**Motorized fire water monitor, 65 mm waterway: product brief**

**Who needs it**
- Operators of tank farms, recycling yards and jetties who must aim water at a fire without standing beside it.
- They run the monitor for years and repair it with their own fitters.

**What it must do**
- Throw 20 L/s at 8 bar at least 50 m as a straight jet.
- Change from jet to wide fog in 6 s or less.
- Pan 170° to each side at 6°/s; tilt from 45° down to 80° up at 10°/s.
- Hold its aim when power fails, and let one person aim it with hand tools.

**Loads and environment**
- Withstand 12 bar and a jet recoil of 1,530 N, which covers surges and a later, larger nozzle.
- Stand outdoors in the wet, with electrics to IP65.
- Empty itself after use, so that frost does no damage.

**Size and mass**
- At most 650 mm high with the barrel level, from the underside of the supply flange.
- Swing within 500 mm of the pan axis.
- At most 35 kg complete, for two people to lift.

**Connections**
- Supply pipe: 76.1 mm outside diameter. Deliver a counter-flange for the site to weld on.
- Flange: 165 mm across, 18 mm thick, four M16 bolts on a 125 mm circle, as EN 1092-1 PN16 drilling for DN50.
- The site's control cabinet gives 24 V DC behind a 15 A fuse, and an RS-485 pair. Its emergency stop cuts the power.

**Repair**
- A motor or its electronics can be changed without opening the waterway.
- A worn water seal shows itself before water reaches bearings or gears.
- Water seals can be changed on site, without welding or a press.

**Volume and cost**
- 300 a year.
- Works cost of about €2,200, for a selling price near €4,500.

---

## What the water does to the machine

At 8 bar water leaves at √(2 × 800,000 / 1,000) = 40 m/s. At 20 kg/s the recoil is 800 N. The structure must take 1,530 N and 12 bar.

Pressure also pushes each swivel apart. On a 70 mm sealing diameter, 12 bar gives 1.2 × π/4 × 70² = 4.6 kN.

## Where the water runs

| Choice | Options | Decision |
|---|---|---|
| Path to the barrel | Two arms with the jet over the pan axis; one arm with the jet beside it | One arm. Two arms remove the pan torque but need a second tilt swivel and more bends, against the cost aim. |
| Lower bends | Radius 95 mm; short fittings | Short: elbow 76 mm, return bend 63.5 mm. Radius 95 adds 19 + 2 × 31.5 = 82 mm and reaches 663 mm, over the 650 allowed. |
| Calming the flow | Ten diameters of straight pipe; vanes | Six vanes, 24 mm long. Ten diameters are 650 mm, longer than the permitted swing. |
| Holding the aim | Spur gearing with a brake; worm | Worm. It needs no brake and no power. |
| Changing the pattern | Moving baffle; outer sleeve | Sleeve. Its drive stays outside the water. |

The tilt axis crosses the pan axis. The jet runs 173 mm beside the pan axis, and its line crosses the tilt axis, so its recoil loads the pan drive but not the tilt drive.

## One swivel, used twice

Pan and tilt share rotor, worm wheel, worm, bearings, water seal and drive block. That serves the cost aim and gives the operator one set of spares.

The stainless rotor carries water through a 64 mm bore. A 75 × 105 × 16 bearing takes the thrust. So light a series may carry a quarter of its static rating axially: 19.3 / 4 = 4.8 kN. Pressure alone gives 4.6 kN, but with the barrel at −45° the recoil adds 1,530 × sin 45° = 1.1 kN. That makes 5.7 kN, too much even with the turret's weight against it, so a heavier bearing and a larger seat must be drawn before release. A 75 × 95 × 10 bearing floats axially. With 1,530 N acting 311 mm above the lower pan bearing and 63.2 mm between bearings, the upper one carries 1,530 × 311 / 63.2 = 7.5 kN of its 11 kN.

A U-cup seals the rotor's nose. Leakage enters a groove and leaves by an open 3 mm hole; an O-ring behind the groove guards the bearings. The price of the large bore is only 2 mm of rotor wall under the keyway.

## Turning against the recoil

The single-start worm has a 4.5° lead angle. At a friction of 0.12 it passes 37% of its work and cannot be driven backwards. The wheel has 39 teeth.

| Axis | Needed | Available |
|---|---|---|
| Pan | 800 N × 0.173 m = 138 N m, about 150 with seals | 15 N m × 39 × 0.37 = 216 N m, rated 215; peak 290 |
| Tilt | At most 8 kg × 9.81 × 0.352 m = 28 N m, plus seal drag | 4.7 N m × 39 × 0.37 = 68 N m; peak 110 |
| Pattern | Sleeve friction under flow, to be measured | Rated 240 N; peak 450 |

At 12 bar pan needs about 220 N m. Starting from rest, friction cuts its peak to about 250 N m. The locked worm must hold 1,530 × 0.173 = 265 N m, or 5.4 kN at the wheel's pitch radius; its thrust bearings are rated at 18 kN.

The motors turn at 40 and 65 rpm, so the axes move at 6.2 and 10°/s. The wheel's flank pressure is the thin margin: an estimated 400 MPa of 425 allowed at 150 N m, still to be tested. At 220 N m it would be 400 × √(220 / 150) = 484 MPa, over the limit, and the drive would exceed its rated 215 N m. Panning at 12 bar therefore stays open: either the wheel and motor grow, or the controller must block it.

Lugs on the rotors' stop rings meet an M12 dog screw in each housing just beyond the ends of travel. An inductive sensor reads a flag that covers one side of home, so the controller knows which way to turn.

## Shaping jet and fog

Water leaves through a 4.5 mm ring gap between the mouth's cone and a fixed baffle. Where the cone begins, its area is about 2π × 21.9 × 4.5 = 619 mm². At 40 m/s that is 24.8 L/s before losses, so 20 L/s needs a discharge coefficient of 0.81. A 6 mm radius leads water into the gap.

The sleeve gathers the sheet when forward and frees it when drawn back 16 mm. It slides on two PTFE bands. A 150 rpm motor turns an M8 screw through equal gears: 150 × 1.25 / 60 = 3.1 mm/s. The sleeve's post floats in the push rod's eye, so the rod only pushes and pulls.

## Pieces for 300 machines a year

This volume repays sand-casting patterns but not dies. Cutting each drum and its worm tube from solid would waste metal and machine time.

| Pieces | Material | Process and what it asks |
|---|---|---|
| Pan and tilt housings | Aluminium A356 | Sand-cast with cored drums and filleted joins; swivel seats bored in one chucking |
| Rotors, neck flanges, inlet flange, coupling ring | Stainless 304 | Turned; critical faces, bores or holes finished after welding |
| Elbow, return bend | Stainless 304 | Bought weld fittings |
| Outlet bend | Stainless 304 | Mandrel-bent, with wall to spare for stretching |
| Worm; wheel | 16MnCr5; phosphor bronze | Turned, hardened and ground; turned and hobbed |
| Stop rings; home flags | 450 HB wear steel; S235 | Laser-cut, faces ground |
| Lock rings; bearing spacers | Phosphor bronze; aluminium 6061-T6 | Turned |
| Bearing carriers, cover ring; worm caps | Aluminium 6061-T6; acetal | Turned |
| Drive blocks, motor plates | Aluminium 6061-T6 | Milled |
| Motor covers; their flanges | Aluminium 3003-H14; 5052-H32 | Spun; laser-cut, then welded |
| Nozzle body, sleeve, straightener | Aluminium 6061-T6 | Turned and milled, anodised |
| Stem, baffle | Stainless 304 | Turned |
| Actuator box, lid, gear plate | Aluminium 6061-T6 | Milled; plate laser-cut first |
| Lead screw, post, knob, dowels | Stainless 303 | Turned |
| Push rod, spur gears | Brass C360 | Turned; gears hobbed |
| Riser, counter-flange | S235 | Plasma-cut rings, turned; sawn pipe; painted |
| Board brackets; junction bracket | Aluminium 5052-H32; S355 | Laser-cut, folded |
| Gaskets; drive boards | EPDM; FR4 | Laser-cut; etched and populated |

Aluminium housings serve the mass limit: steel of the same shape weighs almost three times as much. Stainless carries the water through both swivels; the riser below them is painted steel, and the nozzle is anodised aluminium.

Other bought parts include gear motors, bearings, seals, couplings, sensors, connectors, drain valve and fasteners.

## Wiring across the moving joints

A coiled cord takes up pan travel, so pan cannot be endless. Its four cores carry 24 V and RS-485 to a junction on the turret. Separate leads reach the three drives; a loose loop takes up tilt. The drives draw 7.2 A together at rating and 10.7 A at peak. All three use the same board.

## Building and repairing it

The waterways are welded first, then finished. Each housing slips over its rotor, followed by the thrust-carrying bearing, wheel, stop ring, flag, floating bearing and lock ring. Neck flanges close the swivels. Worm cartridges, motors, boards and covers follow, then nozzle, actuator and cables.

A pan or tilt motor and its board come out under one cover held by four screws. The spray drive comes off by two M4 screws of its own, which reach 6 mm into the coupling ring's threads, so all four nozzle screws stay in. Sharing two of them would leave the nozzle held on one side only, and water let in then could tear it off. The nozzle's screws sit 45° round from the drive's; a notch in the gear plate, open toward the tube, lets the plate slide in past the one head in its way. Seven screws release each neck flange for its water seal; the place beneath the bend has no screw because no driver reaches it. A 12 mm hexagon under a screw cap turns each worm by hand. At 8 bar pan needs 150 / (39 × 0.37) = 10.4 N m there, plus the motor gearbox's drag.

## Check against the brief

| Target | Verdict |
|---|---|
| 20 L/s at 8 bar; 50 m throw | To be tested |
| Jet to fog in 6 s | 16 / 3.1 = 5.2 s by drive speed; fog shape and sleeve force to be tested |
| Pan ±170°, 6°/s; tilt −45° to +80°, 10°/s | Travel met. Speeds not shown: pan's rating gives 6.2°/s, and tilt has no speed in hand, at 65 × 6 / 39 = 10.0°/s; the voltage that reaches the motors has to be worked out |
| Hold aim unpowered | Met by calculation: the worm's 4.5° lead angle is below the friction angle, atan 0.12 = 6.8°; test under jet vibration |
| Hand aiming | Provided; effort through the motor gearbox to be tested |
| 12 bar and 1,530 N | Missed by the main bearings' axial limit, 5.7 kN against 4.8 on the pan axis; radial loads within static ratings; complete structure to be tested with the heavier bearing |
| IP65 | To be tested |
| Self-emptying | Missed below the drain valve, 58 mm above the flange's underside; the site line must drain the rest. Shallow pools also stay in the level tilt swivel, and behind the nozzle's throat until the barrel points down. So a parking command, sent over RS-485 once the water is off, must make the tilt controller lower the barrel to −45° (it isn't in the model yet), where the throat's 15° taper still falls 30° toward the mouth. If the power is cut, someone must wind it down by the tilt worm's hexagon; a freezing test must show whether the swivel's pools need a drain |
| 650 mm height | Met: 581 mm |
| 500 mm swing | Met: √(352² + 214²) = 412 mm |
| 35 kg | Budget 26.1 kg; the pieces add up to an estimated 30 kg. To be weighed |
| 65 mm waterway, supply flange | Nominal size and flange met; clear bore is 64 mm in the swivels and 61 mm at the nozzle inlet |
| 24 V, 15 A fuse, RS-485 | Met: 10.7 A peak |
| Repair access | Met with the water off: drives stay outside the waterway, seals sit behind screws, swivel leaks run out visibly |
| €2,200 works cost | Not costed; shared swivels, bought bends and sand castings serve it |

## Open points

- Main bearings: the heavier bearing and its larger seat hold up release; the model that follows still has the 75 × 105 × 16 one.
- Frost: the freezing test holds up release. Should the tilt swivel's pools need a drain, its place has to be worked out; the model that follows has none.
- For the buyer: can every site drain its line below the valve?
- For the buyer: must the monitor pan at 12 bar?
- For the buyer: does any jetty supply sea water? It pits stainless 304, so the waterway would need at least 316L, and a rinse with fresh water after use.
- For the buyer: how many hours a year will it run? The wear life of wheels and seals has to be worked out from that.

design.py (build123d, millimetres) builds the pieces and their assembly, and ends with product, the parts list, where each made piece names the folder of its shop programs. Its other words: bodies: what moves as one, the first standing still; joins: how the copies of a body hold; joints: a tree, each at 0 in the pose drawn; stops: copies that meet at the end of a range; couples: gears, screws, belts and cables; cables: drawn only; order: each copy with the way it comes from, and how far; show: about six seconds of the product at work; stands: false if it is held, hung or bolted down; mounted: what a wall, door or bench holds; yearly: how many are made in a year; spec: the ratings, loads, sizes and flows of such a product; drives: what moves each axis; tools: tool points with their payload. Part 1 of 3:

FILE: design.py
"""Motorized fire water monitor, 65 mm waterway, 24 V: pan, tilt and spray pattern."""
import functools
import math

from build123d import *


# A turned profile is a list of (diameter, z) or (diameter, z, chamfer), with z rising.
# A groove is (root diameter, mouth diameter, z, width).

# ---------------------------------------------------------------- screws and seals
PITCH = {3: 0.5, 4: 0.7, 5: 0.8, 6: 1.0, 8: 1.25, 12: 1.75, 16: 2.0}
CLEAR = {3: 3.4, 4: 4.5, 5: 5.5, 6: 6.6, 8: 9.0, 16: 18.0}
CAP_HEAD = {3: (5.5, 2.5), 4: (7, 3), 5: (8.5, 4), 6: (10, 5), 8: (13, 6)}  # ISO 4762: diameter, key
HEX_HEAD = {8: (13, 5.3), 16: (24, 10)}  # ISO 4017: across flats, height
SQUEEZE = 0.8  # an O-ring's groove is this share of its cord deep
GASKET_T, GASKET_GAP = 1.0, 0.85  # EPDM sheet, and the gap that it is drawn down to
EDGE, CAST_EDGE = 0.4, 1  # cut edges that a hand meets are broken; more where a cut face meets a casting's skin

# ---------------------------------------------------------------- axes and waterway
TUBE = 76.1
FITTING_WALL, BEND_WALL, PIPE_WALL = 2.9, 3.6, 5.0
FITTING_BORE = TUBE - 2 * FITTING_WALL
ELBOW_R, RETURN_R = 76, 63.5  # short-radius weld fittings
PAN_Z, PAN_NECK = 228, 84  # height of the pan worm, and from there to the elbow
TILT_Y, TILT_Z = -18, PAN_Z + PAN_NECK + ELBOW_R + 2 * RETURN_R
TILT_NECK = ELBOW_R - TILT_Y
OUTLET_LEAD, OUTLET_R, OUTLET_REACH = 4, 95, 182  # first straight, bend, tilt axis to the coupling's face
DROOP = 38
PAN_RANGE = 170
ELEVATION = (-45, 80)

# ---------------------------------------------------------------- swivel, pan and tilt alike
# z runs along the rotor toward its nose, from the worm's middle plane
WATER_BORE, ROTOR_BORE, BEARING_D, COLLAR_D = 64, 68, 75, 82
# ball bearings, sealed on both sides: outside, width, ball and their number, and the lands within which a shoulder stays
MAIN_BEARING = dict(od=105, w=16, ball=8.7, balls=20, inner=85, outer=95)  # 61915; the water's thrust, 4.6 kN at 12 bar, is under a quarter of its static rating
NOSE_BEARING = dict(od=95, w=10, ball=5, balls=30, inner=82, outer=88)  # 61815; it floats, and takes radial load only
MODULE, TEETH, WHEEL_W, CENTRES, PRESSURE_ANGLE = 2.5, 39, 20, 65, 20
WORM_PITCH_D = 32.2
LEAD_ANGLE = math.degrees(math.asin(MODULE / WORM_PITCH_D))  # 4.5 degrees: the worm locks itself
LEAD = math.pi * MODULE / math.cos(math.radians(LEAD_ANGLE))
WHEEL_PITCH_D = LEAD * TEETH / math.pi
WHEEL_D, WHEEL_HUB_D, WHEEL_HUB, WHEEL_PLAY = 105, 88, 3, 0.2
THROAT_R = 14.1  # about the worm's axis; the worm's thrust bearing passes it on its way in
HOB_R, WRAP = WORM_PITCH_D / 2 + 1.25 * MODULE, 6.3  # the teeth wrap the worm this far to each side; beyond it they run straight on, clear of the worm
SPACER_L, STOP_T, FLAG_T, END_FLOAT = 6, 9.6, 5.6, 0.2
BEARING_1 = -WHEEL_W / 2 - SPACER_L - MAIN_BEARING["w"]
STOP_RING_Z = WHEEL_W / 2 + WHEEL_HUB
FLAG_Z = STOP_RING_Z + STOP_T
BEARING_2 = FLAG_Z + FLAG_T + SPACER_L
LOCK_Z = BEARING_2 + NOSE_BEARING["w"]
STUB_Z, COLLAR_Z, THREAD_END, NOSE_Z, NOSE_D = -56, -46, 51.5, 72, 70
LOCK_PITCH = 1.5  # M75 x 1.5; the lock ring is set in thread lock
ROTOR_OUT = [(TUBE, STUB_Z, 0.5), (TUBE, COLLAR_Z), (COLLAR_D, COLLAR_Z, 0.5), (COLLAR_D, BEARING_1, 1), (BEARING_D, BEARING_1),
             (BEARING_D, THREAD_END, 1), (NOSE_D, THREAD_END), (NOSE_D, NOSE_Z - 3), (NOSE_D - 2, NOSE_Z)]
ROTOR_IN = [(FITTING_BORE, STUB_Z), (ROTOR_BORE, COLLAR_Z), (ROTOR_BORE, -24), (WATER_BORE, -14), (WATER_BORE, NOSE_Z, 0.5)]
ROTOR_RELIEF = (72.6, BEARING_D, LOCK_Z - 1.6, 2.5)
KEY_B, KEY_H, KEY_L, KEY_SHAFT, KEY_HUB = 8, 7, 36, 3.5, 3.8  # DIN 6885 B, set 0.5 high to leave the waterway 2 mm of wall
KEY_Z, KEYWAY_L = (FLAG_Z + FLAG_T - WHEEL_W / 2) / 2, KEY_L + KEY_B + 1
WHEEL_OUT = [(WHEEL_D, -WHEEL_W / 2), (WHEEL_D, WHEEL_W / 2), (WHEEL_HUB_D, WHEEL_W / 2), (WHEEL_HUB_D, STOP_RING_Z, 0.3)]
WHEEL_IN = [(BEARING_D + 0.08, z, 0.8) for z in (-WHEEL_W / 2, STOP_RING_Z)]
SPACER_OUT = [(COLLAR_D, 0, 0.3), (COLLAR_D, SPACER_L, 0.3)]
SPACER_IN = [(BEARING_D + 0.1, 0, 0.6), (BEARING_D + 0.1, SPACER_L, 0.6)]
LOCK_D, LOCK_W, NOTCH_W, NOTCH_DEEP, NOTCH_L, NOTCHES = 84, 7, 6, 2, 3.5, 4
LOCK_OUT = [(LOCK_D, 0, 1), (LOCK_D, LOCK_W, 0.5)]
LOCK_IN = [(BEARING_D, 0, 0.3), (BEARING_D, LOCK_W, 0.3)]
STOP_RING_D, FLAG_RING_D, STOP_PLAY, LUG_R, LUG_W = 92, 90, 0.3, 50.5, 7
STOP_SCREW, STOP_L, DOG_D, DOG_L = 12, 20, 8.5, 6  # ISO 4028
STOP_Z, STOP_TIP, STOP_LEAD = 17.5, 47, 10  # at the end of the range a lug stands this many degrees off the dog, and half a degree clear of it
PAN_STOP, TILT_STOP, PAN_SENSOR, TILT_SENSOR = 108, 288, 90, 270  # angles from the worm
TILT_RANGE = (DROOP + ELEVATION[0], DROOP + ELEVATION[1])
PAN_LUGS = [PAN_STOP + 180]
TILT_LUGS = [TILT_STOP + TILT_RANGE[0] - STOP_LEAD, TILT_STOP + TILT_RANGE[1] + STOP_LEAD]
# A flag covers its sensor on one whole side of home, straight ahead and level, so each axis always knows the short way there.
PAN_FLAG, TILT_FLAG = (PAN_SENSOR, PAN_RANGE + 10), (TILT_SENSOR + DROOP, 10 - ELEVATION[0])  # its edge, and the angle that it spans
SENSOR_D, SENSOR_PITCH, SENSOR_L, SENSOR_FACE, SENSOR_Z = 8, 1, 30, LUG_R + 1, FLAG_Z + FLAG_T / 2  # set by its nut, in thread sealant
NIPPLE_ANGLE, NIPPLE_D = 90, 6
RELIEF_Z = -10  # a relief valve lets out spare grease; on the tilt drum's thin wall a spot-faced boss keeps its tip off the wheel
# On the rotor's nose: a U-cup holds the water; what it passes runs out of a groove by an open weep hole; an O-ring guards the bearings.
CUP_OD, CUP_H, CUP_Z, WEEP_D, WEEP_W, WEEP_Z = 80, 6, 62, 3, 3.2, 59
CUP_GROOVE = (CUP_OD, FITTING_BORE, CUP_Z, CUP_H + 0.3)  # ISO 5597
WEEP_GROOVE = (CUP_OD, FITTING_BORE, WEEP_Z - WEEP_W / 2, WEEP_W)
GUARD_GROOVE = (NOSE_D + 4 * SQUEEZE, FITTING_BORE, 53.7, 2.5)
COLLAR_BORE = COLLAR_D + 0.4
COLLAR_GROOVE = (COLLAR_D + 4 * SQUEEZE, COLLAR_BORE, -41, 2.5)

# ---------------------------------------------------------------- swivel housings
PILOT_D, SPIGOT_Z, SHOULDER_BORE = 106, 33, MAIN_BEARING["outer"]
SEAT_END = BEARING_1 + MAIN_BEARING["w"]
SEAT_D = MAIN_BEARING["od"] - 0.02  # N7, a light press fit in aluminium
MAIN_SEAT = [(SHOULDER_BORE, BEARING_1), (SEAT_D, BEARING_1), (SEAT_D, SEAT_END), (PILOT_D, SEAT_END + 1.5)]
SCREWS, NECK_PLACES = 6, 8  # on a neck flange, the place that the bend covers stays free, so a driver reaches every screw
PAN_D, PAN_FOOT, PAN_FLANGE_D, PAN_TOP, FLANGE_T = 136, -43, 152, 56, 6
PAN_PCD, PAN_SCREW, PAN_SCREW_L, PAN_BEND = 124, 6, 20, 90
PAN_OUT = [(PAN_D, PAN_FOOT, CAST_EDGE), (PAN_D, PAN_TOP - FLANGE_T - 1.5), (PAN_FLANGE_D, PAN_TOP - FLANGE_T, CAST_EDGE), (PAN_FLANGE_D, PAN_TOP, EDGE)]
PAN_IN = [(COLLAR_BORE, PAN_FOOT, 0.5), (COLLAR_BORE, BEARING_1 - 1), (SHOULDER_BORE, BEARING_1 - 1), *MAIN_SEAT, (PILOT_D, PAN_TOP, 1)]
GREASE_ROOM = (124, -13, 30, 130, 188)  # cored: diameter, from z, to z, first angle, sweep
PAN_SEAT_R, PAN_NIPPLE_Z, SPOT_D = 66, -10, 18  # spot faces
TILT_D, TILT_FLANGE_D, TILT_TOP, TILT_FLANGE_T = 116, 132, 48, 8
TILT_PCD, COVER_PCD, TILT_SCREW, TILT_SCREW_L, TILT_BEND, COVER_FIRST = 122, 108, 5, 14, 0, 30
TILT_OUT = [(TILT_FLANGE_D, COLLAR_Z, EDGE), (TILT_FLANGE_D, COLLAR_Z + TILT_FLANGE_T, CAST_EDGE), (TILT_D, COLLAR_Z + TILT_FLANGE_T + 1.5),
            (TILT_D, TILT_TOP - TILT_FLANGE_T - 1.5), (TILT_FLANGE_D, TILT_TOP - TILT_FLANGE_T, CAST_EDGE), (TILT_FLANGE_D, TILT_TOP, EDGE)]
TILT_IN = [(SHOULDER_BORE, COLLAR_Z, 1), *MAIN_SEAT, (PILOT_D, TILT_TOP, 1)]
TILT_SEAT_R, NIPPLE_SEAT_R, STOP_BOSS_D, BOSS_D, NIPPLE_BOSS_D, BOSS_TAPER = 66, 60, 20, 16, 11, 22
TUBE_END, TUBE_FACE, TUBE_MID_D, TUBE_FACE_D = -64, 68, 58, 55  # the worm's tube, along the worm
PAN_TUBE_D, TILT_TUBE_D, TUBE_CROWN, CAST_R = 46, 50, 80, 3
BLOCK_PCD, BLOCK_SCREW, BLOCK_SCREW_L = 46, 4, 16
PAN_THREAD, TILT_THREAD = PAN_SCREW_L - FLANGE_T + 2, TILT_SCREW_L - FLANGE_T + 2
COVER_RING_D, COVER_RING_END = 122, -36
COVER_RING_OUT = [(COVER_RING_D, COLLAR_Z - FLANGE_T, 1), (COVER_RING_D, COLLAR_Z, 0.3), (SHOULDER_BORE - 0.04, COLLAR_Z), (SHOULDER_BORE - 0.04, COVER_RING_END, 0.8)]
COVER_RING_IN = [(COLLAR_BORE, COLLAR_Z - FLANGE_T, 0.8), (COLLAR_BORE, COVER_RING_END, 0.3)]
COVER_RING_GROOVE = (SHOULDER_BORE - 4 * SQUEEZE, SHOULDER_BORE, COLLAR_Z + 2, 2.5)
NECK_IN = [(NOSE_BEARING["od"], SPIGOT_Z, 0.8), (NOSE_BEARING["od"], LOCK_Z + END_FLOAT), (NOSE_BEARING["outer"], LOCK_Z + END_FLOAT),
           (NOSE_BEARING["outer"], THREAD_END + 0.8), (FITTING_BORE, THREAD_END + 0.8, 0.5)]
SPIGOT_D, NECK_D = PILOT_D - 0.06, 90
PAN_NECK_OUT = [(SPIGOT_D, SPIGOT_Z, 1), (SPIGOT_D, PAN_TOP), (PAN_FLANGE_D, PAN_TOP, 0.5), (PAN_FLANGE_D, PAN_TOP + FLANGE_T, 0.8),
                (NECK_D + 4, PAN_TOP + FLANGE_T), (NECK_D, 72, 1.5), (TUBE, 72), (TUBE, PAN_NECK, 0.5)]
TILT_NECK_OUT = [(SPIGOT_D, SPIGOT_Z, 1), (SPIGOT_D, TILT_TOP), (TILT_FLANGE_D, TILT_TOP, 0.5), (TILT_FLANGE_D, TILT_TOP + FLANGE_T, 0.8),
                 (NECK_D, TILT_TOP + FLANGE_T), (NECK_D, 68), (TUBE, 74), (TUBE, TILT_NECK, 0.5)]
PAN_NECK_GROOVE, TILT_NECK_GROOVE = ((PILOT_D - 4 * SQUEEZE, PILOT_D, top - 7, 2.5) for top in (PAN_TOP, TILT_TOP))

# ---------------------------------------------------------------- worm drive, pan and tilt alike
# z runs along the worm toward the motor, +x away from the wheel
WORM_D, WORM_ROOT, WORM_HALF, WORM_GAP = WORM_PITCH_D + 2 * MODULE, WORM_PITCH_D - 2.5 * MODULE, 16, 1.75  # gap: at the root
JOURNAL_D, SHOULDER_D, SHOULDER_Z = 15, 24, 18
THRUST_OD, THRUST_H, THRUST_BALL, THRUST_BALLS = 28, 9, 4.762, 12  # 51102
NEEDLE_OD, NEEDLE_L, NEEDLE_D, NEEDLES = 21, 12, 2, 20  # HK1512
NEEDLE_SEAT = NEEDLE_OD - 0.03  # R6, the press fit of a drawn cup in aluminium
LIP_OD, LIP_W = 26, 7  # DIN 3760 A: it shuts the gear room off from motor and board
THRUST_Z = SHOULDER_Z + THRUST_H
NEEDLE_Z = THRUST_Z + 0.5
LIP_Z = NEEDLE_Z + NEEDLE_L + 0.5
JOURNAL_END, HUB_Z = LIP_Z + 1, LIP_Z + LIP_W + 1
HUB_D, HUB_L, JAW_GAP = 30, 11, 13  # jaw coupling, size 14
STUB_D, STUB_FLAT, STUB_END = 12, 10.5, HUB_Z + HUB_L
OVERRIDE_AF, OVERRIDE_D, OVERRIDE_END = 12, 13.8, -55
WASHER_SEAT_D, WASHER_SEAT_Z = JOURNAL_D + 0.01, SHOULDER_Z + 4  # the thrust bearings' shaft washers are pressed on
WORM_HALF_OUT = [(WORM_D, WORM_HALF, 3), (SHOULDER_D, WORM_HALF, 0.5), (SHOULDER_D, SHOULDER_Z, 0.3), (WASHER_SEAT_D, SHOULDER_Z), (WASHER_SEAT_D, WASHER_SEAT_Z),
                 (JOURNAL_D, WASHER_SEAT_Z + 1)]
SEAL_LEAD = [(JOURNAL_D, HUB_Z - 2.5), (JOURNAL_D - 2, HUB_Z)]
WORM_OUT = [(OVERRIDE_D, OVERRIDE_END, 0.8), (OVERRIDE_D, -JOURNAL_END), (JOURNAL_D, 0.6 - JOURNAL_END), *((d, -z, *edge) for d, z, *edge in WORM_HALF_OUT[::-1]), *WORM_HALF_OUT,
            *SEAL_LEAD, (STUB_D - 0.02, HUB_Z), (STUB_D - 0.02, STUB_END, 0.5)]
WORM_RELIEFS = [(JOURNAL_D - 0.6, WASHER_SEAT_D, z, 1.1) for z in (-SHOULDER_Z - 1.1, SHOULDER_Z)] + [(STUB_D - 0.6, STUB_D, HUB_Z, 1.1)]
CARRIER_D, CARRIER_Z, CARRIER_END, WORM_FLOAT = 38, 25, 73, 0.1
CAP_THREAD, CAP_PITCH, CAP_L, CAP_D, CAP_T, CAP_SLOT = 30, 1.5, 8, 35, 4, (24, 3, 2)
CAP_SEAL_D, CAP_ROOM = CAP_THREAD + 3.2, -43
WORM_BORE = [(CAP_SEAL_D, TUBE_END), (CAP_SEAL_D, TUBE_END + 1.5 * SQUEEZE), (CAP_THREAD, TUBE_END + 1.5 * SQUEEZE), (CAP_THREAD, TUBE_END + CAP_L + 3),
             (CAP_THREAD - CAP_PITCH, TUBE_END + CAP_L + 3), (CAP_THREAD - CAP_PITCH, CAP_ROOM), (NEEDLE_SEAT, CAP_ROOM, 0.5), (NEEDLE_SEAT, -THRUST_Z),
             (THRUST_OD + 1, -THRUST_Z), (THRUST_OD + 1, -WORM_HALF - 2), (CARRIER_D, -WORM_HALF - 2), (CARRIER_D, TUBE_FACE, 0.8)]
CAP_OUT = [(CAP_THREAD, -CAP_L, 1), (CAP_THREAD, 0), (CAP_D, 0), (CAP_D, CAP_T, 1)]
CAP_RELIEF = (CAP_THREAD - 2.2, CAP_THREAD, -2.5, 2.5)
CARRIER_OUT = [(CARRIER_D - 0.04, CARRIER_Z, 1), (CARRIER_D - 0.04, CARRIER_END, 0.5)]
CARRIER_IN = [(THRUST_OD + 1, CARRIER_Z, 0.5), (THRUST_OD + 1, THRUST_Z), (NEEDLE_SEAT, THRUST_Z, 0.3), (NEEDLE_SEAT, LIP_Z, 0.4), (LIP_OD, LIP_Z),
              (LIP_OD, HUB_Z - 0.5, 0.5), (HUB_D + 1.5, HUB_Z - 0.5), (HUB_D + 1.5, CARRIER_END, 0.3)]
CARRIER_GROOVES = [(CARRIER_D - 3 * SQUEEZE, CARRIER_D, z, 2) for z in (LIP_Z + 2, TUBE_FACE - 7, TUBE_FACE + 1.2)]  # against the grease, and against the weather on both sides of the joint
ACCESS_D, ACCESS_Z = 5, HUB_Z + HUB_L / 2  # for the hub's set screw
BLOCK, BLOCK_R, BLOCK_L, BLOCK_X = 86, 4, 62, -9
SKIRT_L, SKIRT_T, SKIRT_X, SKIRT_R = 9, 3, -28, 11  # it reaches over the worm's tube, and stops short of the drum
POCKET, POCKET_R, LEDGE, FLOOR, RECESS_D, THROUGH_D = 78, 20, 18, 8, 70, 32
PILOT_DEEP, BLOCK_THREAD = CARRIER_END + WORM_FLOAT - TUBE_FACE, BLOCK_SCREW_L - FLOOR + 2
PLATE_T, PLATE_PLAY, PLATE_PITCH, COVER_PITCH, DRIVE_SCREW, DRIVE_SCREW_L = 6, 0.2, 58, 73, 4, 12
# panel sockets, IEC 61076-2: thread in the wall and its pitch, hexagon and its height, the plug's thread and its length; the plug's diameter and length
M12_SOCKET = dict(thread=16, pitch=1.5, across=19, high=4, mate=12, reach=8, d=15, length=40)
M8_SOCKET = dict(thread=10, pitch=0.75, across=13, high=3, mate=8, reach=6, d=10, length=26)
SOCKET_TAIL = 8
BLOCK_SOCKETS = [(M12_SOCKET, 6, 46), (M8_SOCKET, -20, 35)]  # for bus and sensor: x, and z from the block's face
MOTOR_Z = TUBE_FACE + LEDGE + PLATE_T
COVER_D, COVER_L, COVER_T, COVER_R, COVER_FLANGE_T = 80, 110, 1.5, 5, 3
# gear motors: diameter, lengths of gearbox, motor and encoder; shaft, its flat and length; boss and its height; circle, thread and depth of the holes
AXIS_MOTOR = dict(d=52, gear=52, can=80, encoder=10, shaft=STUB_D, flat=STUB_FLAT, out=20, boss=28, boss_h=3, pcd=40, screw=5, deep=8, first=0)
PATTERN_MOTOR = dict(d=28, gear=30, can=38, encoder=8, shaft=6, flat=5.5, out=16, boss=16, boss_h=2, pcd=22, screw=3, deep=5, first=45)

# ---------------------------------------------------------------- drive board and its bracket
BOARD_L, BOARD_W, BOARD_T, BOARD_R, BOARD_HOLE = 64, 44, 1.6, 2, 3.2
BOARD_HOLES = [(-28, -7), (-28, 7), (28, 0)]
BRACKET_T, BRACKET_W, BRACKET_H, BRACKET_R, BRACKET_X = 2, 24, 71, 2, -44.5
BRACKET_FOOT, BRACKET_FOOT_R = (10, 23, 58), 4  # from x, to x, length
BRACKET_HOLES = [(19, -25), (19, 25)]  # a driver reaches them beside board and motor
STANDOFF_D, STANDOFF_L, BOARD_Z = 4.2, 6, 37

# ---------------------------------------------------------------- nozzle
# z runs along the jet from the coupling's face, +x up, +y toward the actuator
COUPLING_D, COUPLING_T, COUPLING_L, COUPLING_PCD, COUPLING_FIRST, COUPLING_SCREW = 94, 8, 26, 85, 75, 4
NOZZLE_BORE, NOZZLE_PILOT, NOZZLE_SPIGOT = 61, 65, 5
COUPLING_OUT = [(TUBE, -COUPLING_L, 0.5), (TUBE, -COUPLING_T), (COUPLING_D, -COUPLING_T, 0.8), (COUPLING_D, 0, 0.3), (NOZZLE_PILOT - 0.06, 0), (NOZZLE_PILOT - 0.06, NOZZLE_SPIGOT, 0.6)]
COUPLING_IN = [(FITTING_BORE, -COUPLING_L), (FITTING_BORE, -COUPLING_T - 4), (NOZZLE_BORE, 0), (NOZZLE_BORE, NOZZLE_SPIGOT)]
VANES, VANE_T, VANE_L, VANE_HUB, VANE_R = 6, 2.5, 24, 17, 4.2
VANE_OUT = [(NOZZLE_PILOT - 0.1, 0, 0.5), (NOZZLE_PILOT - 0.1, VANE_L, 0.5)]
STEM_Z = NOZZLE_SPIGOT + VANE_L + 0.1
BARREL_D, BARREL_END, SNOUT_D, SNOUT_END, THROAT_D, MOUTH_D = 74, 110, 62, 152, 40, 58
THROAT_END, THROAT_BLEND = 146, 6  # the throat rounds into the mouth's cone, and leads the water into the ring gap
BODY_FLANGE_T, SLIDE_PLAY = 11, 0.5  # metal never touches metal: the sleeve rides on two guide bands
BAND_W, BAND_T, BAND_PLAY = 4, 1.55, 0.08  # ISO 10766
BODY_OUT = [(COUPLING_D, 0, 0.3), (COUPLING_D, BODY_FLANGE_T, 1), (BARREL_D - SLIDE_PLAY, BODY_FLANGE_T), (BARREL_D - SLIDE_PLAY, BARREL_END, 1),
            (SNOUT_D - SLIDE_PLAY, BARREL_END), (SNOUT_D - SLIDE_PLAY, SNOUT_END, 0.8)]
BODY_IN = [(70.2, 0), (70.2, 2 * SQUEEZE), (NOZZLE_PILOT, 2 * SQUEEZE, 0.4), (NOZZLE_PILOT, STEM_Z), (NOZZLE_BORE, STEM_Z), (NOZZLE_BORE, 90),
           (THROAT_D, 130), (THROAT_D, THROAT_END), (MOUTH_D, 151.2), (MOUTH_D, SNOUT_END, 0.2)]
BODY_GROOVE = (SNOUT_D - 4 * SQUEEZE, SNOUT_D, 141.5, 2.5)
FRONT_BAND = (SNOUT_D - 2 * BAND_T - BAND_PLAY, SNOUT_D, 145.3, BAND_W + 0.15)
SEAM_D, SEAM_Z, SEAM_W = BARREL_D - 2, 42, 2.5
BODY_SEAM = (SEAM_D, BARREL_D, SEAM_Z, SEAM_W)
SEAM_OUT = [(BARREL_D - SLIDE_PLAY, SEAM_Z, EDGE), (SEAM_D, SEAM_Z), (SEAM_D, SEAM_Z + SEAM_W), (BARREL_D - SLIDE_PLAY, SEAM_Z + SEAM_W, EDGE)]
BODY_SKIN = [*BODY_OUT[:3], *SEAM_OUT, *BODY_OUT[3:]]
STEM_D, STEM_L, STEM_SCREW, STEM_HOLE, STEM_THREAD = 14, 116, 8, 8.4, 18
STEM_OUT = [(STEM_D, 0, 0.5), (STEM_D, STEM_L, 0.5)]
BAFFLE_OUT = [(19, 0), (50, 9), (50, 12, 0.5)]  # a ring gap of 4.5 passes 20 L/s at 8 bar, as a cone of 120 degrees
BAFFLE_IN = [(STEM_HOLE, 0), (STEM_HOLE, 7.2), (18, 12)]  # ISO 10642 M8
SLEEVE_D, SLEEVE_Z, SLEEVE_END, STROKE = 82, 90, 170, 16
SLEEVE_OUT = [(SLEEVE_D, SLEEVE_Z, 1), (SLEEVE_D, SLEEVE_END, 1.5)]
SLEEVE_IN = [(BARREL_D, SLEEVE_Z, 0.8), (BARREL_D, BARREL_END + STROKE), (SNOUT_D, BARREL_END + STROKE, 1.5), (SNOUT_D, SLEEVE_END - 2), (SNOUT_D + 10, SLEEVE_END)]
REAR_BAND = (BARREL_D - SLIDE_PLAY + 2 * BAND_T + BAND_PLAY, BARREL_D, SLEEVE_Z + 2, BAND_W + 0.15)
POST_Z, POST_D, POST_SEAT, POST_THREAD, POST_STUD, POST_AF, POST_HEX = 136, 13.8, 40, 8, 8.5, 12, 7
GUIDE_SCREW, GUIDE_SCREW_L, GUIDE_FLOOR, GUIDE_W = 5, 12, 27.3, 5.2  # opposite the post

# ---------------------------------------------------------------- nozzle actuator, in the nozzle's frame
BOX, BOX_R, BOX_AT, BOX_L, LID_L, EDGE_R = (84, 56), 5, (11, 76), 89, 33, 3
BOX_POCKET, BOX_POCKET_R, BOX_DEEP, LID_DEEP = (78, 50), 17, 80, 29
BOX_PITCH, BOX_SCREW, LID_SINK_D, LID_SINK = (75, 47), 3, 6, 3.2
GEAR_PLATE_T = 8
DOWEL_D, DOWEL_L = 5, 14  # hollow dowels round the lid's screws locate box and lid on the gear plate, and stop the gaskets' squeeze
DOWEL_SINK = (DOWEL_L - GEAR_PLATE_T) / 2 - GASKET_GAP
DOWEL_OUT, DOWEL_IN = [(DOWEL_D - 0.04, z, 0.3) for z in (0, DOWEL_L)], [(3.2, 0), (3.2, DOWEL_L)]
GEAR_PLATE_Z = -COUPLING_T - GEAR_PLATE_T
SADDLE, SADDLE_R, SADDLE_CLEAR = [(-31, 60), (-31, 38), (-19, 24), (27, 12), (43, 14), (53, 40), (53, 60)], 4, 77.4
HEAD_NOTCH = 8  # round a nozzle screw's head; open toward the tube, because the plate slides in from the side
GEAR_MODULE, GEAR_TEETH, GEAR_Z, GEAR_W, GEAR_HUB, GEAR_SET = 1, 26, 7, 6, 14, 4
ROD_AT = (0, 67)
PATTERN_MOTOR_AT, MOTOR_SINK = (ROD_AT[0] + GEAR_MODULE * GEAR_TEETH, ROD_AT[1]), 4
SMALL_D, SMALL_OD, SMALL_W, SMALL_RING, SMALL_LIP = 6, 19, 6, 10.2, 15  # 626
KEEPER_PCD, ACTUATOR_BRACKET = 25, (20, 100.5)
GROMMET_AT, GROMMET_HOLE = (-18, 88), 10
GEAR_OUT = [(9, 0), (9, 1), (GEAR_HUB, 1, 0.3), (GEAR_HUB, GEAR_Z), (GEAR_MODULE * (GEAR_TEETH + 2), GEAR_Z), (GEAR_MODULE * (GEAR_TEETH + 2), GEAR_Z + GEAR_W)]
GEAR_IN = [(SMALL_D, 0, 0.3), (SMALL_D, GEAR_Z + GEAR_W, 0.3)]
SCREW_D, SCREW_START, SCREW_THREAD, SCREW_END = 8, -63, 16, 52
SCREW_SHAFT, SCREW_COLLAR, SCREW_COLLAR_Z = SMALL_D - 0.03, 9, -6.5
SCREW_OUT = [(SCREW_SHAFT, SCREW_START, 0.5), (SCREW_SHAFT, GEAR_PLATE_Z - 1), (SMALL_D, GEAR_PLATE_Z), (SMALL_D, GEAR_PLATE_Z + SMALL_W),
             (SCREW_COLLAR, GEAR_PLATE_Z + SMALL_W), (SCREW_COLLAR, SCREW_COLLAR_Z), (SCREW_D, SCREW_COLLAR_Z + 0.5), (SCREW_D, SCREW_END, 0.8)]
CLIP_GROOVE = (5, SMALL_D, GEAR_PLATE_Z - GEAR_Z - GEAR_W - 0.9, 0.75)  # DIN 6799
ROD_D, ROD_Z, ROD_L, ROD_THREAD, ROD_FLATS, ROD_FLAT_L = 14, 40, 104, 30, 8, 17
ROD_OUT = [(ROD_D - 0.05, 0, 0.8), (ROD_D - 0.05, ROD_L, 1)]
PIN_D, EYE_W, EYE_FLOAT = 8, 8.1, 1  # the post's pin floats this far each way in the rod's eye, so the rod only pushes and pulls
POST_L = ROD_AT[1] - ROD_FLATS / 2 - EYE_FLOAT - POST_SEAT
POST_END = POST_L + ROD_FLATS + 3 * EYE_FLOAT
POST_OUT = [(POST_THREAD, -POST_STUD, 0.8), (POST_THREAD, 0), (POST_D, 0), (POST_D, POST_L, 0.5), (PIN_D, POST_L), (PIN_D, POST_END, 0.8)]
POST_RELIEF = (6.3, POST_THREAD, -2, 2)
ROD_BORE = [(ROD_D, BOX_DEEP), (ROD_D, BOX_L, 0.5)]
ROD_GROOVE = (ROD_D + 3 * SQUEEZE, ROD_D, BOX_L - 5, 2)
LID_Z = GEAR_PLATE_Z - GASKET_GAP
LID_BORE = [(SMALL_D + 3 * SQUEEZE, -LID_L), (SMALL_D + 3 * SQUEEZE, 2 - LID_L), (SMALL_D + 0.3, 2 - LID_L), (SMALL_D + 0.3, -LID_DEEP)]
LID_SOCKET = (40, -20)  # x, and z from the lid's face
KNOB_D, KNOB_L, KNOB_KEY, KNOB_SET, KNOB_Z = 18, 20, 6, 7, LID_Z - LID_L - 0.2  # the key that frees a loaded sleeve
KNOB_OUT = [(KNOB_D, 0, 0.5), (KNOB_D, KNOB_L, 1.5)]
KNOB_IN = [(SMALL_D, 0, 0.3), (SMALL_D, KNOB_L, 0.5)]
SCREW_FLATS, FLAT_L = [GEAR_PLATE_Z - GEAR_SET, KNOB_Z - KNOB_SET], 6

# ---------------------------------------------------------------- inlet and riser
FOOT_D, FOOT_T, FOOT_PCD, FOOT_BOLT, FOOT_BOLTS = 165, 18, 125, 16, 4  # EN 1092-1 PN16, with the outside and drilling of DN50
FOOT_BOLT_L, FOOT_WASHER = 35, (17, 28, 2.5)  # ISO 7092
BASE_T = 18  # the supply's flange, which the riser is bolted to
HEAD_D, HEAD_T, INLET_D, INLET_T, INLET_RIM = 130, 10, 160, 10, 7
INLET_PCD, INLET_BOLT = 108, 8
INLET_Z = PAN_Z + COLLAR_Z - INLET_T
PIPE_BORE, SOCKET_D, FOOT_SOCKET, HEAD_SOCKET = TUBE - 2 * PIPE_WALL, TUBE + 0.4, 8, 5
PIPE_Z = BASE_T + FOOT_T - FOOT_SOCKET
PIPE_L = INLET_Z - HEAD_T + HEAD_SOCKET - PIPE_Z
FOOT_OUT = [(FOOT_D, 0, 1), (FOOT_D, FOOT_T, 1)]
BASE_OUT, BASE_IN = [(FOOT_D, 0, 1), (FOOT_D, BASE_T, 1)], [(PIPE_BORE, 0, 0.5), (PIPE_BORE, BASE_T, 0.5)]
FOOT_IN = [(PIPE_BORE, 0, 0.5), (PIPE_BORE, FOOT_T - FOOT_SOCKET), (SOCKET_D, FOOT_T - FOOT_SOCKET), (SOCKET_D, FOOT_T, 1)]
HEAD_OUT = [(HEAD_D, 0, 1), (HEAD_D, HEAD_T, 0.5)]
HEAD_IN = [(SOCKET_D, 0, 1), (SOCKET_D, HEAD_SOCKET), (PIPE_BORE, HEAD_SOCKET), (PIPE_BORE, HEAD_T, 0.5)]
FACE_SEAL_D, FACE_SEAL_W = 88, 2.6  # middle of the O-ring's groove
INLET_OUT = [(HEAD_D, 0, 0.5), (HEAD_D, INLET_T - INLET_RIM), (INLET_D, INLET_T - INLET_RIM, 0.8), (INLET_D, INLET_T, 0.8)]
INLET_IN = [(TUBE + 0.1, 0, 3), (TUBE + 0.1, INLET_T, 0.5)]  # the weld lies in the large chamfer, dressed flush
DRAIN_D, DRAIN_PITCH, DRAIN_Z, DRAIN_ANGLE = 13.16, 1.337, 30, 90  # G1/4, set in thread sealant, midway between two bolts

# ---------------------------------------------------------------- wiring
LEAD_D, SUPPLY_D, SENSOR_LEAD_D, WIRE_D = 5, 7, 3.5, 1.5
TIE_W, TIE_T, LEAD_R = 4.8, 1.3, (TUBE + LEAD_D) / 2 + 0.2
JUNCTION_D, JUNCTION_T, JUNCTION_ARM, NUT_D, NUT_L = 32, 18, 19, 14, 9
MOUNT_T, MOUNT_X, MOUNT_Y, MOUNT_W, MOUNT_H, MOUNT_R, MOUNT_HOLE_Z = 4, -78, -9, 16, 68, 5, 60  # the junction's bracket, on the pan axis
MOUNT_FOOT = (-69, -56, 14)  # from x, to x, and the width of the strap between its two screws
COIL_D, COIL_PITCH = 20, 11  # through the middle of the cord
PLUG_D = 27


# ================================================================ sketches and cutters
def outline(profile, end=0):
    """(radius, z) points with the chamfers cut; end is -1 where the end faces run inward, 1 outward."""
    points = [(p[0] / 2, p[1]) for p in profile]
    points = [(points[0][0] + end, points[0][1]), *points, (points[-1][0] + end, points[-1][1])]
    out = []
    for before, (r, z), after, p in zip(points, points[1:], points[2:], profile):
        if len(p) == 2:
            out.append((r, z))
            continue
        for toward in (before, after):
            run = math.dist(toward, (r, z))
            out.append((r + (toward[0] - r) * p[2] / run, z + (toward[1] - z) * p[2] / run))
    return out


def section(outside, inside=None, grooves=()):
    """Half section of a turned piece."""
    inside = inside or [(0, outside[0][1]), (0, outside[-1][1])]
    with BuildSketch(Plane.XZ) as half:
        Polygon(*outline(outside, -1), *outline(inside, 1)[::-1], align=None)
        for root, mouth, z, width in grooves:
            with Locations(((root + mouth) / 4, z + width / 2)):
                Rectangle(abs(root - mouth) / 2, width, mode=Mode.SUBTRACT)
    return half.sketch


def bore(profile, grooves=()):
    """The room of a stepped bore, with its lead-ins and grooves."""
    with BuildPart() as room:
        with BuildSketch(Plane.XZ):
            Polygon((0, profile[0][1]), *outline(profile, 1), (0, profile[-1][1]), align=None)
            for root, _, z, width in grooves:
                with Locations((root / 4, z + width / 2)):
                    Rectangle(root / 2, width)
        revolve(axis=Axis.Z)
    return room.part


def core_d(size, pitch=None):
    """Tap drill."""
    return round(size - (pitch or PITCH[size]) + 0.01, 1)


def drilled(size, depth):
    """Depth of the tap drill under a blind thread."""
    return depth + 3 * PITCH[size]


def tapped(size, depth):
    """A blind thread from z = 0 down."""
    return bore([(core_d(size), -drilled(size, depth)), (core_d(size), -depth), (size, -depth), (size, 0)])


def radial(angle, radius, z):
    """A place on a drum, with its z pointing outward."""
    return Rot(0, 0, angle) * Location((radius, 0, z), (0, 90, 0))


def ring_of(pcd, count, first):
    return [(pcd / 2 * math.cos(a), pcd / 2 * math.sin(a)) for a in (math.radians(first + 360 * k / count) for k in range(count))]


def neck_holes(pcd, bend):
    return ring_of(pcd, NECK_PLACES, bend)[1:]


def corners(pitch, at=(0, 0)):
    wide, high = pitch if isinstance(pitch, tuple) else (pitch, pitch)
    return [(at[0] + i * wide / 2, at[1] + j * high / 2) for i, j in ((1, 1), (-1, 1), (-1, -1), (1, -1))]


def rounded(size, radius, at=(0, 0)):
    with BuildSketch() as shape:
        with Locations(at):
            RectangleRounded(*(size if isinstance(size, tuple) else (size, size)), radius)
    return shape.sketch


def involute_gear(module, teeth, pitch_d, tip_d, play=0, shift=0):
    """A gear's section, with a gap on +x; shift: how far the hob stands off."""
    pressure = math.radians(PRESSURE_ANGLE)
    base, root, tip = pitch_d / 2 * math.cos(pressure), pitch_d / 2 - 1.25 * module + shift, tip_d / 2
    involute = lambda r: math.tan(a := math.acos(min(base / r, 1))) - a
    gap = lambda r: math.pi / 2 / teeth + (play - 2 * shift * math.tan(pressure)) / pitch_d + involute(r) - involute(pitch_d / 2)
    radii = [root + 0.3 * module + (tip - root - 0.3 * module) * (k / 4) ** 1.5 for k in range(5)]
    flank = [(root + up * module, gap(radii[0]) - back * module / root) for up, back in ((0, 0.25), (0.08, 0.09))] + [(r, gap(r)) for r in radii]  # with its root fillet
    with BuildSketch() as gear:
        with BuildLine():
            for k in range(teeth):
                middle, step = 2 * math.pi * k / teeth, 2 * math.pi / teeth
                at = lambda r, a: (r * math.cos(middle + a), r * math.sin(middle + a))
                Line(at(root, -flank[0][1]), at(*flank[0]))
                Spline(*(at(r, a) for r, a in flank))
                ThreePointArc(at(tip, gap(tip)), at(tip, step / 2), at(tip, step - gap(tip)))
                Spline(*(at(r, step - a) for r, a in flank[::-1]))
        make_face()
    return gear.sketch


def keyway():
    """The hub's keyway, on +x."""
    with BuildSketch() as way:
        Rectangle(BEARING_D / 2 + KEY_HUB, KEY_B, align=(Align.MIN, Align.CENTER))
    return way.sketch


def angle_section(x, foot, high, t):
    """A sheet bent at a radius of one thickness: its foot lies on z = 0 from x toward +x, its leg stands at x."""
    with BuildSketch(Plane.XZ) as bent:
        Polygon((x, 0), (foot, 0), (foot, t), (x + t, t), (x + t, high), (x, high), align=None)
        for corner, radius in (((x, 0, 0), 2 * t), ((x + t, t, 0), t)):
            fillet(bent.vertices().sort_by_distance(corner)[0], radius)
    return bent.sketch


UP = (Align.CENTER, Align.CENTER, Align.MIN)
DOWN = (Align.CENTER, Align.CENTER, Align.MAX)
WORM = Plane((CENTRES, 0, 0), (1, 0, 0), (0, 1, 0)).location  # the worm's frame in a swivel's


# ================================================================ riser and inlet
def seal_groove(z):
    with BuildSketch(Plane.XY.offset(z)) as groove:
        Circle((FACE_SEAL_D + FACE_SEAL_W) / 2)
        Circle((FACE_SEAL_D - FACE_SEAL_W) / 2, mode=Mode.SUBTRACT)
    return groove.sketch


def make_base_flange():
    with BuildPart() as flange:
        revolve(section(BASE_OUT, BASE_IN), Axis.Z)
        extrude(seal_groove(BASE_T), -2 * SQUEEZE, mode=Mode.SUBTRACT)
        with Locations(*ring_of(FOOT_PCD, FOOT_BOLTS, 45)):
            Hole(FOOT_BOLT / 2)
    return flange.part


def make_riser_foot():
    with BuildPart() as foot:
        revolve(section(FOOT_OUT, FOOT_IN), Axis.Z)
        with Locations(*ring_of(FOOT_PCD, FOOT_BOLTS, 45)):
            Hole(CLEAR[FOOT_BOLT] / 2)
    return foot.part


def make_riser_pipe():
    with BuildPart() as pipe:
        with BuildSketch():
            Circle(TUBE / 2)
            Circle(PIPE_BORE / 2, mode=Mode.SUBTRACT)
        extrude(amount=PIPE_L)
        with Locations(radial(0, TUBE / 2, DRAIN_Z)):
            Hole(DRAIN_D / 2, 2 * PIPE_WALL)
    return pipe.part


def make_riser_head():
    with BuildPart() as head:
        revolve(section(HEAD_OUT, HEAD_IN), Axis.Z)
        extrude(seal_groove(HEAD_T), -2 * SQUEEZE, mode=Mode.SUBTRACT)
        with Locations(*ring_of(INLET_PCD, SCREWS, 0)):
            Hole(CLEAR[INLET_BOLT] / 2)
    return head.part


def make_inlet_flange():
    with BuildPart() as flange:
        revolve(section(INLET_OUT, INLET_IN), Axis.Z)
        with Locations(*ring_of(INLET_PCD, SCREWS, 0)):
            Hole(INLET_BOLT / 2)
    return flange.part


# ================================================================ swivels
def make_rotor():
    with BuildPart() as rotor:
        revolve(section(ROTOR_OUT, ROTOR_IN, [ROTOR_RELIEF]), Axis.Z)
        with BuildSketch(Plane.YZ.offset(BEARING_D / 2)):
            with Locations((0, KEY_Z)):
                SlotOverall(KEYWAY_L, KEY_B, rotation=90)
        extrude(amount=-KEY_SHAFT, mode=Mode.SUBTRACT)
    return rotor.part


def hob_rise(z):
    """How far the hob's circle stands off in the wheel's plane z."""
    return HOB_R - math.sqrt(HOB_R ** 2 - min(abs(z), WRAP) ** 2)


def wheel_section(z):
    twist = math.degrees(z * math.tan(math.radians(LEAD_ANGLE)) / (WHEEL_PITCH_D / 2))
    return Location((0, 0, z), (0, 0, twist)) * involute_gear(MODULE, TEETH, WHEEL_PITCH_D, WHEEL_D, WHEEL_PLAY, hob_rise(z))


def make_worm_wheel():
    half = WHEEL_W / 2
    with BuildPart() as wheel:  # throated: its teeth are hollow along their length, and bear on the worm across their face
        for planes in ((-half, -WRAP), (-WRAP, -WRAP / 2, 0, WRAP / 2, WRAP), (WRAP, half)):
            loft([wheel_section(z) for z in planes])
        Torus(CENTRES, THROAT_R, mode=Mode.SUBTRACT)
        revolve(section(WHEEL_OUT[2:]), Axis.Z)
        add(bore(WHEEL_IN), mode=Mode.SUBTRACT)
        extrude(keyway(), WHEEL_W, both=True, mode=Mode.SUBTRACT)
    return wheel.part


def make_bearing_spacer():
    with BuildPart() as spacer:
        revolve(section(SPACER_OUT, SPACER_IN), Axis.Z)
    return spacer.part


def keyed_bore():
    with BuildSketch() as hole:
        Circle((BEARING_D + STOP_PLAY) / 2)
        Rectangle(BEARING_D / 2 + KEY_HUB, KEY_B + STOP_PLAY, align=(Align.MIN, Align.CENTER))
    return hole.sketch


def stop_ring_outline(lugs):
    with BuildSketch() as ring:
        Circle(STOP_RING_D / 2)
        for angle in lugs:
            Rectangle(LUG_R, LUG_W, rotation=angle, align=(Align.MIN, Align.CENTER))
        Circle(LUG_R, mode=Mode.INTERSECT)
        add(keyed_bore(), mode=Mode.SUBTRACT)
    return ring.sketch


def flag_outline(edge, span):
    with BuildSketch() as flag:
        with BuildLine():
            rim = CenterArc((0, 0), LUG_R, edge - span, span)
            Polyline(rim @ 0, (0, 0), rim @ 1)
        make_face()
        Circle(FLAG_RING_D / 2)
        add(keyed_bore(), mode=Mode.SUBTRACT)
    return flag.sketch


def make_pan_home_flag():
    with BuildPart() as flag:
        extrude(flag_outline(*PAN_FLAG), FLAG_T)
    return flag.part


def make_tilt_home_flag():
    with BuildPart() as flag:
        extrude(flag_outline(*TILT_FLAG), FLAG_T)
    return flag.part


def make_pan_stop_ring():
    with BuildPart() as ring:
        extrude(stop_ring_outline(PAN_LUGS), STOP_T)
    return ring.part


def make_tilt_stop_ring():
    with BuildPart() as ring:
        extrude(stop_ring_outline(TILT_LUGS), STOP_T)
    return ring.part


def make_lock_ring():
    with BuildPart() as ring:
        revolve(section(LOCK_OUT, LOCK_IN), Axis.Z)
        with Locations(*[(x, y, LOCK_W) for x, y in ring_of(LOCK_D + NOTCH_W - 2 * NOTCH_DEEP, NOTCHES, 0)]):  # for a pin spanner
            Hole(NOTCH_W / 2, NOTCH_L)
    return ring.part


def drum_casting(drum, tube, bosses=()):
    """A drum with the worm's tube alongside, and bosses: (angle, z, radius of the seat, diameter)."""
    with BuildPart() as casting:
        revolve(section(drum), Axis.Z)
        small = min(p[0] for p in drum) / 2
        fillet([e for e in casting.edges().filter_by(GeomType.CIRCLE) if abs(e.radius - small) < 0.01 and drum[0][1] + 3 < e.center().Z < drum[-1][1] - 3], CAST_R - 1)
        half = section(tube).face()
        revolve(WORM * half.fillet_2d(TUBE_CROWN, half.vertices().sort_by(Axis.X)[-1:]), Axis((CENTRES, 0, 0), (0, 1, 0)))
        fillet(casting.edges().filter_by(GeomType.BSPLINE), CAST_R)
        if bosses:
            plain = casting.part
            cones = [radial(angle, seat, z) * Cone(d / 2 + (seat - small + 3) * math.tan(math.radians(BOSS_TAPER)), d / 2, seat - small + 3, align=DOWN, mode=Mode.PRIVATE) for angle, z, seat, d in bosses]
            add(cones)
            fillet(new_edges(plain, combined=casting.part).filter_by(GeomType.BSPLINE), CAST_R / 2)
    return casting.part


def worm_tube(end_d):
    return [(end_d, TUBE_END, CAST_EDGE), (TUBE_MID_D, 0), (TUBE_FACE_D, TUBE_FACE, CAST_EDGE)]


def worm_seats():
    """The worm's bore and the threads for the drive block."""
    with BuildPart() as seats:
        add(bore(WORM_BORE))
        with Locations(*[(x, y, TUBE_FACE) for x, y in ring_of(BLOCK_PCD, 4, 45)]):
            add(tapped(BLOCK_SCREW, BLOCK_THREAD))
    return WORM * seats.part


def grease_room():
    d, low, high, first, sweep = GREASE_ROOM
    with BuildPart() as room:
        with BuildSketch(Plane.XZ.rotated((0, 0, first))):
            with Locations((d / 4 + 10, (low + high) / 2)):
                RectangleRounded(d / 2 - 20, high - low, 5)
        revolve(axis=Axis.Z, revolution_arc=sweep)
        fillet([edge for end in room.faces().filter_by(GeomType.PLANE).filter_by(Axis.Z, reverse=True) for edge in end.edges()], CAST_R)
    return room.part


def make_pan_housing():
    with BuildPart() as housing:
        add(drum_casting(PAN_OUT, worm_tube(PAN_TUBE_D)))
        add([bore(PAN_IN, [COLLAR_GROOVE]), grease_room(), worm_seats()], mode=Mode.SUBTRACT)
        with Locations(*[(x, y, PAN_TOP) for x, y in neck_holes(PAN_PCD, PAN_BEND)]):
            add(tapped(PAN_SCREW, PAN_THREAD), mode=Mode.SUBTRACT)
        for angle, z, d in ((PAN_STOP, STOP_Z, STOP_SCREW), (PAN_STOP, RELIEF_Z, NIPPLE_D), (PAN_SENSOR, SENSOR_Z, SENSOR_D), (NIPPLE_ANGLE, PAN_NIPPLE_Z, NIPPLE_D)):
            with Locations(radial(angle, PAN_SEAT_R, z)):
                Hole(d / 2, PAN_SEAT_R - STOP_TIP)
                if angle != PAN_STOP:
                    Cylinder(SPOT_D / 2, 5, align=UP, mode=Mode.SUBTRACT)
    return housing.part


TILT_BOSSES = [(TILT_STOP, STOP_Z, TILT_SEAT_R, STOP_BOSS_D), (TILT_SENSOR, SENSOR_Z, TILT_SEAT_R, BOSS_D), (NIPPLE_ANGLE, 0, NIPPLE_SEAT_R, NIPPLE_BOSS_D),
               (TILT_SENSOR, RELIEF_Z, NIPPLE_SEAT_R, NIPPLE_BOSS_D)]


def make_tilt_housing():
    with BuildPart() as housing:
        add(drum_casting(TILT_OUT, worm_tube(TILT_TUBE_D), TILT_BOSSES))
        add([bore(TILT_IN), worm_seats()], mode=Mode.SUBTRACT)
        with Locations(*[(x, y, TILT_TOP) for x, y in neck_holes(TILT_PCD, TILT_BEND)]):
            Hole(TILT_SCREW / 2, TILT_FLANGE_T + 5)
        with Locations(*[Location((x, y, COLLAR_Z), (180, 0, 0)) for x, y in ring_of(COVER_PCD, SCREWS, COVER_FIRST)]):
            add(tapped(TILT_SCREW, TILT_THREAD), mode=Mode.SUBTRACT)
        for (angle, z, seat, _), d in zip(TILT_BOSSES, (STOP_SCREW, SENSOR_D, NIPPLE_D, NIPPLE_D)):
            with Locations(radial(angle, seat, z)):
                Hole(d / 2, seat - STOP_TIP)
    return housing.part


def make_cover_ring():
    with BuildPart() as ring:
        revolve(section(COVER_RING_OUT, COVER_RING_IN, [COVER_RING_GROOVE, COLLAR_GROOVE]), Axis.Z)
        with Locations(*ring_of(COVER_PCD, SCREWS, COVER_FIRST)):
            Hole(CLEAR[TILT_SCREW] / 2)
    return ring.part


def neck_flange(outside, groove, pcd, screw, bend):
    """Its weep hole lies on the bend's side: level on the pan swivel, downward on the tilt swivel."""
    with BuildPart() as flange:
        revolve(section(outside, [*NECK_IN, (FITTING_BORE, outside[-1][1])], [groove, GUARD_GROOVE, WEEP_GROOVE, CUP_GROOVE]), Axis.Z)
        with Locations(*neck_holes(pcd, bend)):
            Hole(CLEAR[screw] / 2)
        with Locations(radial(bend, CUP_OD / 2 - 0.5, WEEP_Z)):
            Cylinder(WEEP_D / 2, pcd / 2, align=UP, mode=Mode.SUBTRACT)
    return flange.part


def make_pan_neck_flange():
    return neck_flange(PAN_NECK_OUT, PAN_NECK_GROOVE, PAN_PCD, PAN_SCREW, PAN_BEND)


def make_tilt_neck_flange():
    return neck_flange(TILT_NECK_OUT, TILT_NECK_GROOVE, TILT_PCD, TILT_SCREW, TILT_BEND)

def make_weld_fitting(radius, angle):
    """It starts up along z and turns toward +y."""
    with BuildPart() as fitting:
        with BuildSketch():
            Circle(TUBE / 2)
            Circle(FITTING_BORE / 2, mode=Mode.SUBTRACT)
        revolve(axis=Axis((0, radius, 0), (-1, 0, 0)), revolution_arc=angle)
    return fitting.part


OUTLET_TAIL = OUTLET_REACH - COUPLING_L - OUTLET_R


def make_outlet_bend():
    with BuildPart() as bend:
        with BuildLine() as middle:
            lead = Line((0, 0), (0, -OUTLET_LEAD))
            turn = JernArc(lead @ 1, lead % 1, OUTLET_R, 90)
            Line(turn @ 1, turn @ 1 + (OUTLET_TAIL, 0))
        with BuildSketch(Plane.XZ):
            Circle(TUBE / 2)
            Circle(TUBE / 2 - BEND_WALL, mode=Mode.SUBTRACT)
        sweep(path=middle.wire())
    return bend.part


# ================================================================ worm drives
def make_worm():
    with BuildPart() as worm:
        revolve(section(WORM_OUT, grooves=WORM_RELIEFS), Axis.Z)
        depth = (WORM_D - WORM_ROOT) / 2 + 0.3
        flare = WORM_GAP / 2 + depth * math.tan(math.radians(PRESSURE_ANGLE))
        with BuildSketch(Plane.XZ, mode=Mode.PRIVATE) as groove:
            Polygon((WORM_ROOT / 2, -WORM_GAP / 2), (WORM_ROOT / 2 + depth, -flare), (WORM_ROOT / 2 + depth, flare), (WORM_ROOT / 2, WORM_GAP / 2), align=None)
        one_turn = sweep(groove.sketch, Edge.make_helix(LEAD, LEAD, WORM_PITCH_D / 2), is_frenet=True, mode=Mode.PRIVATE)
        for k in range(-3, 3):  # one start, right hand
            add(Pos(0, 0, k * LEAD) * one_turn, mode=Mode.SUBTRACT)
        with BuildSketch(Plane.XY.offset(OVERRIDE_END)):  # for a socket, when the power is off
            Circle(JOURNAL_D)
            RegularPolygon(OVERRIDE_AF / 2, 6, major_radius=False, mode=Mode.SUBTRACT)
        extrude(amount=-JOURNAL_END - OVERRIDE_END - 1, mode=Mode.SUBTRACT)
        with Locations((0, STUB_FLAT - STUB_D / 2, HUB_Z)):
            Box(STUB_D, STUB_D, HUB_L, align=(Align.CENTER, Align.MIN, Align.MIN), mode=Mode.SUBTRACT)
    return worm.part


def make_worm_cap():
    length, width, deep = CAP_SLOT
    with BuildPart() as cap:
        revolve(section(CAP_OUT, grooves=[CAP_RELIEF]), Axis.Z)
        with BuildSketch(Plane.XY.offset(CAP_T)):
            SlotOverall(length, width)
        extrude(amount=-deep, mode=Mode.SUBTRACT)
    return cap.part


def make_bearing_carrier():
    with BuildPart() as carrier:
        revolve(section(CARRIER_OUT, CARRIER_IN, CARRIER_GROOVES), Axis.Z)
        with Locations(radial(90, CARRIER_D / 2, ACCESS_Z)):
            Hole(ACCESS_D / 2, 5)
    return carrier.part


BLOCK_AT = (BLOCK_X, 0)
BLOCK_PILOT = [(CARRIER_D, 0, 0.6), (CARRIER_D, PILOT_DEEP), (THROUGH_D, PILOT_DEEP), (THROUGH_D, FLOOR)]
PLATE_THREAD, COVER_THREAD = DRIVE_SCREW_L - PLATE_T + 2, DRIVE_SCREW_L - COVER_FLANGE_T + 1


def skirt_outline():
    with BuildSketch() as skirt:
        add(rounded(BLOCK, BLOCK_R, BLOCK_AT))
        add(rounded((2 * BLOCK, BLOCK - 2 * SKIRT_T), SKIRT_R, (BLOCK_X - BLOCK / 2 - SKIRT_T, 0)), mode=Mode.SUBTRACT)
        with Locations((SKIRT_X, 0)):
            Rectangle(BLOCK, 2 * BLOCK, align=(Align.MAX, Align.CENTER), mode=Mode.SUBTRACT)
    return skirt.sketch


def make_drive_block():
    with BuildPart() as block:
        extrude(rounded(BLOCK, BLOCK_R, BLOCK_AT), BLOCK_L)
        extrude(skirt_outline(), -SKIRT_L)
        extrude(Pos(0, 0, LEDGE) * rounded(POCKET, POCKET_R, BLOCK_AT), BLOCK_L, mode=Mode.SUBTRACT)
        chamfer(block.edges().group_by(Axis.Z)[-1] + block.edges().group_by(Axis.Z)[0], EDGE)
        with Locations((*BLOCK_AT, FLOOR)):
            Cylinder(RECESS_D / 2, LEDGE, align=UP, mode=Mode.SUBTRACT)
        add(bore(BLOCK_PILOT), mode=Mode.SUBTRACT)
        with Locations(*ring_of(BLOCK_PCD, 4, 45)):
            Hole(CLEAR[BLOCK_SCREW] / 2)
        for pitch, z, depth in ((PLATE_PITCH, LEDGE, PLATE_THREAD), (COVER_PITCH, BLOCK_L, COVER_THREAD)):
            with Locations(*[(x, y, z) for x, y in corners(pitch, BLOCK_AT)]):
                add(tapped(DRIVE_SCREW, depth), mode=Mode.SUBTRACT)
        for size, x, z in BLOCK_SOCKETS:
            with Locations(Location((x, -BLOCK / 2, z), (90, 0, 0))):
                Hole(size["thread"] / 2, 10)
    return block.part


MOTOR_PLATE_TAPS = [(BRACKET_X + x, y) for x, y in BRACKET_HOLES]


def make_motor_plate():
    with BuildPart() as plate:
        extrude(rounded(POCKET - PLATE_PLAY, POCKET_R - PLATE_PLAY / 2, BLOCK_AT), PLATE_T)
        add(bore([(AXIS_MOTOR["boss"] + 0.1, 0), (AXIS_MOTOR["boss"] + 0.1, PLATE_T, 0.4)]), mode=Mode.SUBTRACT)
        for d, places in ((CLEAR[AXIS_MOTOR["screw"]], ring_of(AXIS_MOTOR["pcd"], 4, AXIS_MOTOR["first"])), (CLEAR[DRIVE_SCREW], corners(PLATE_PITCH, BLOCK_AT)), (3, MOTOR_PLATE_TAPS)):
            with Locations(*places):
                Hole(d / 2)
    return plate.part


def lid_outline(outside, opening, holes, d):
    """A flat frame with its screw holes."""
    with BuildSketch() as frame:
        add(outside)
        add(opening, mode=Mode.SUBTRACT)
        with Locations(*holes):
            Circle(d / 2, mode=Mode.SUBTRACT)
    return frame.sketch


def make_cover_gasket():
    with BuildPart() as gasket:
        extrude(lid_outline(rounded(BLOCK, BLOCK_R), rounded(POCKET, POCKET_R), corners(COVER_PITCH), CLEAR[DRIVE_SCREW]), GASKET_T)
    return gasket.part
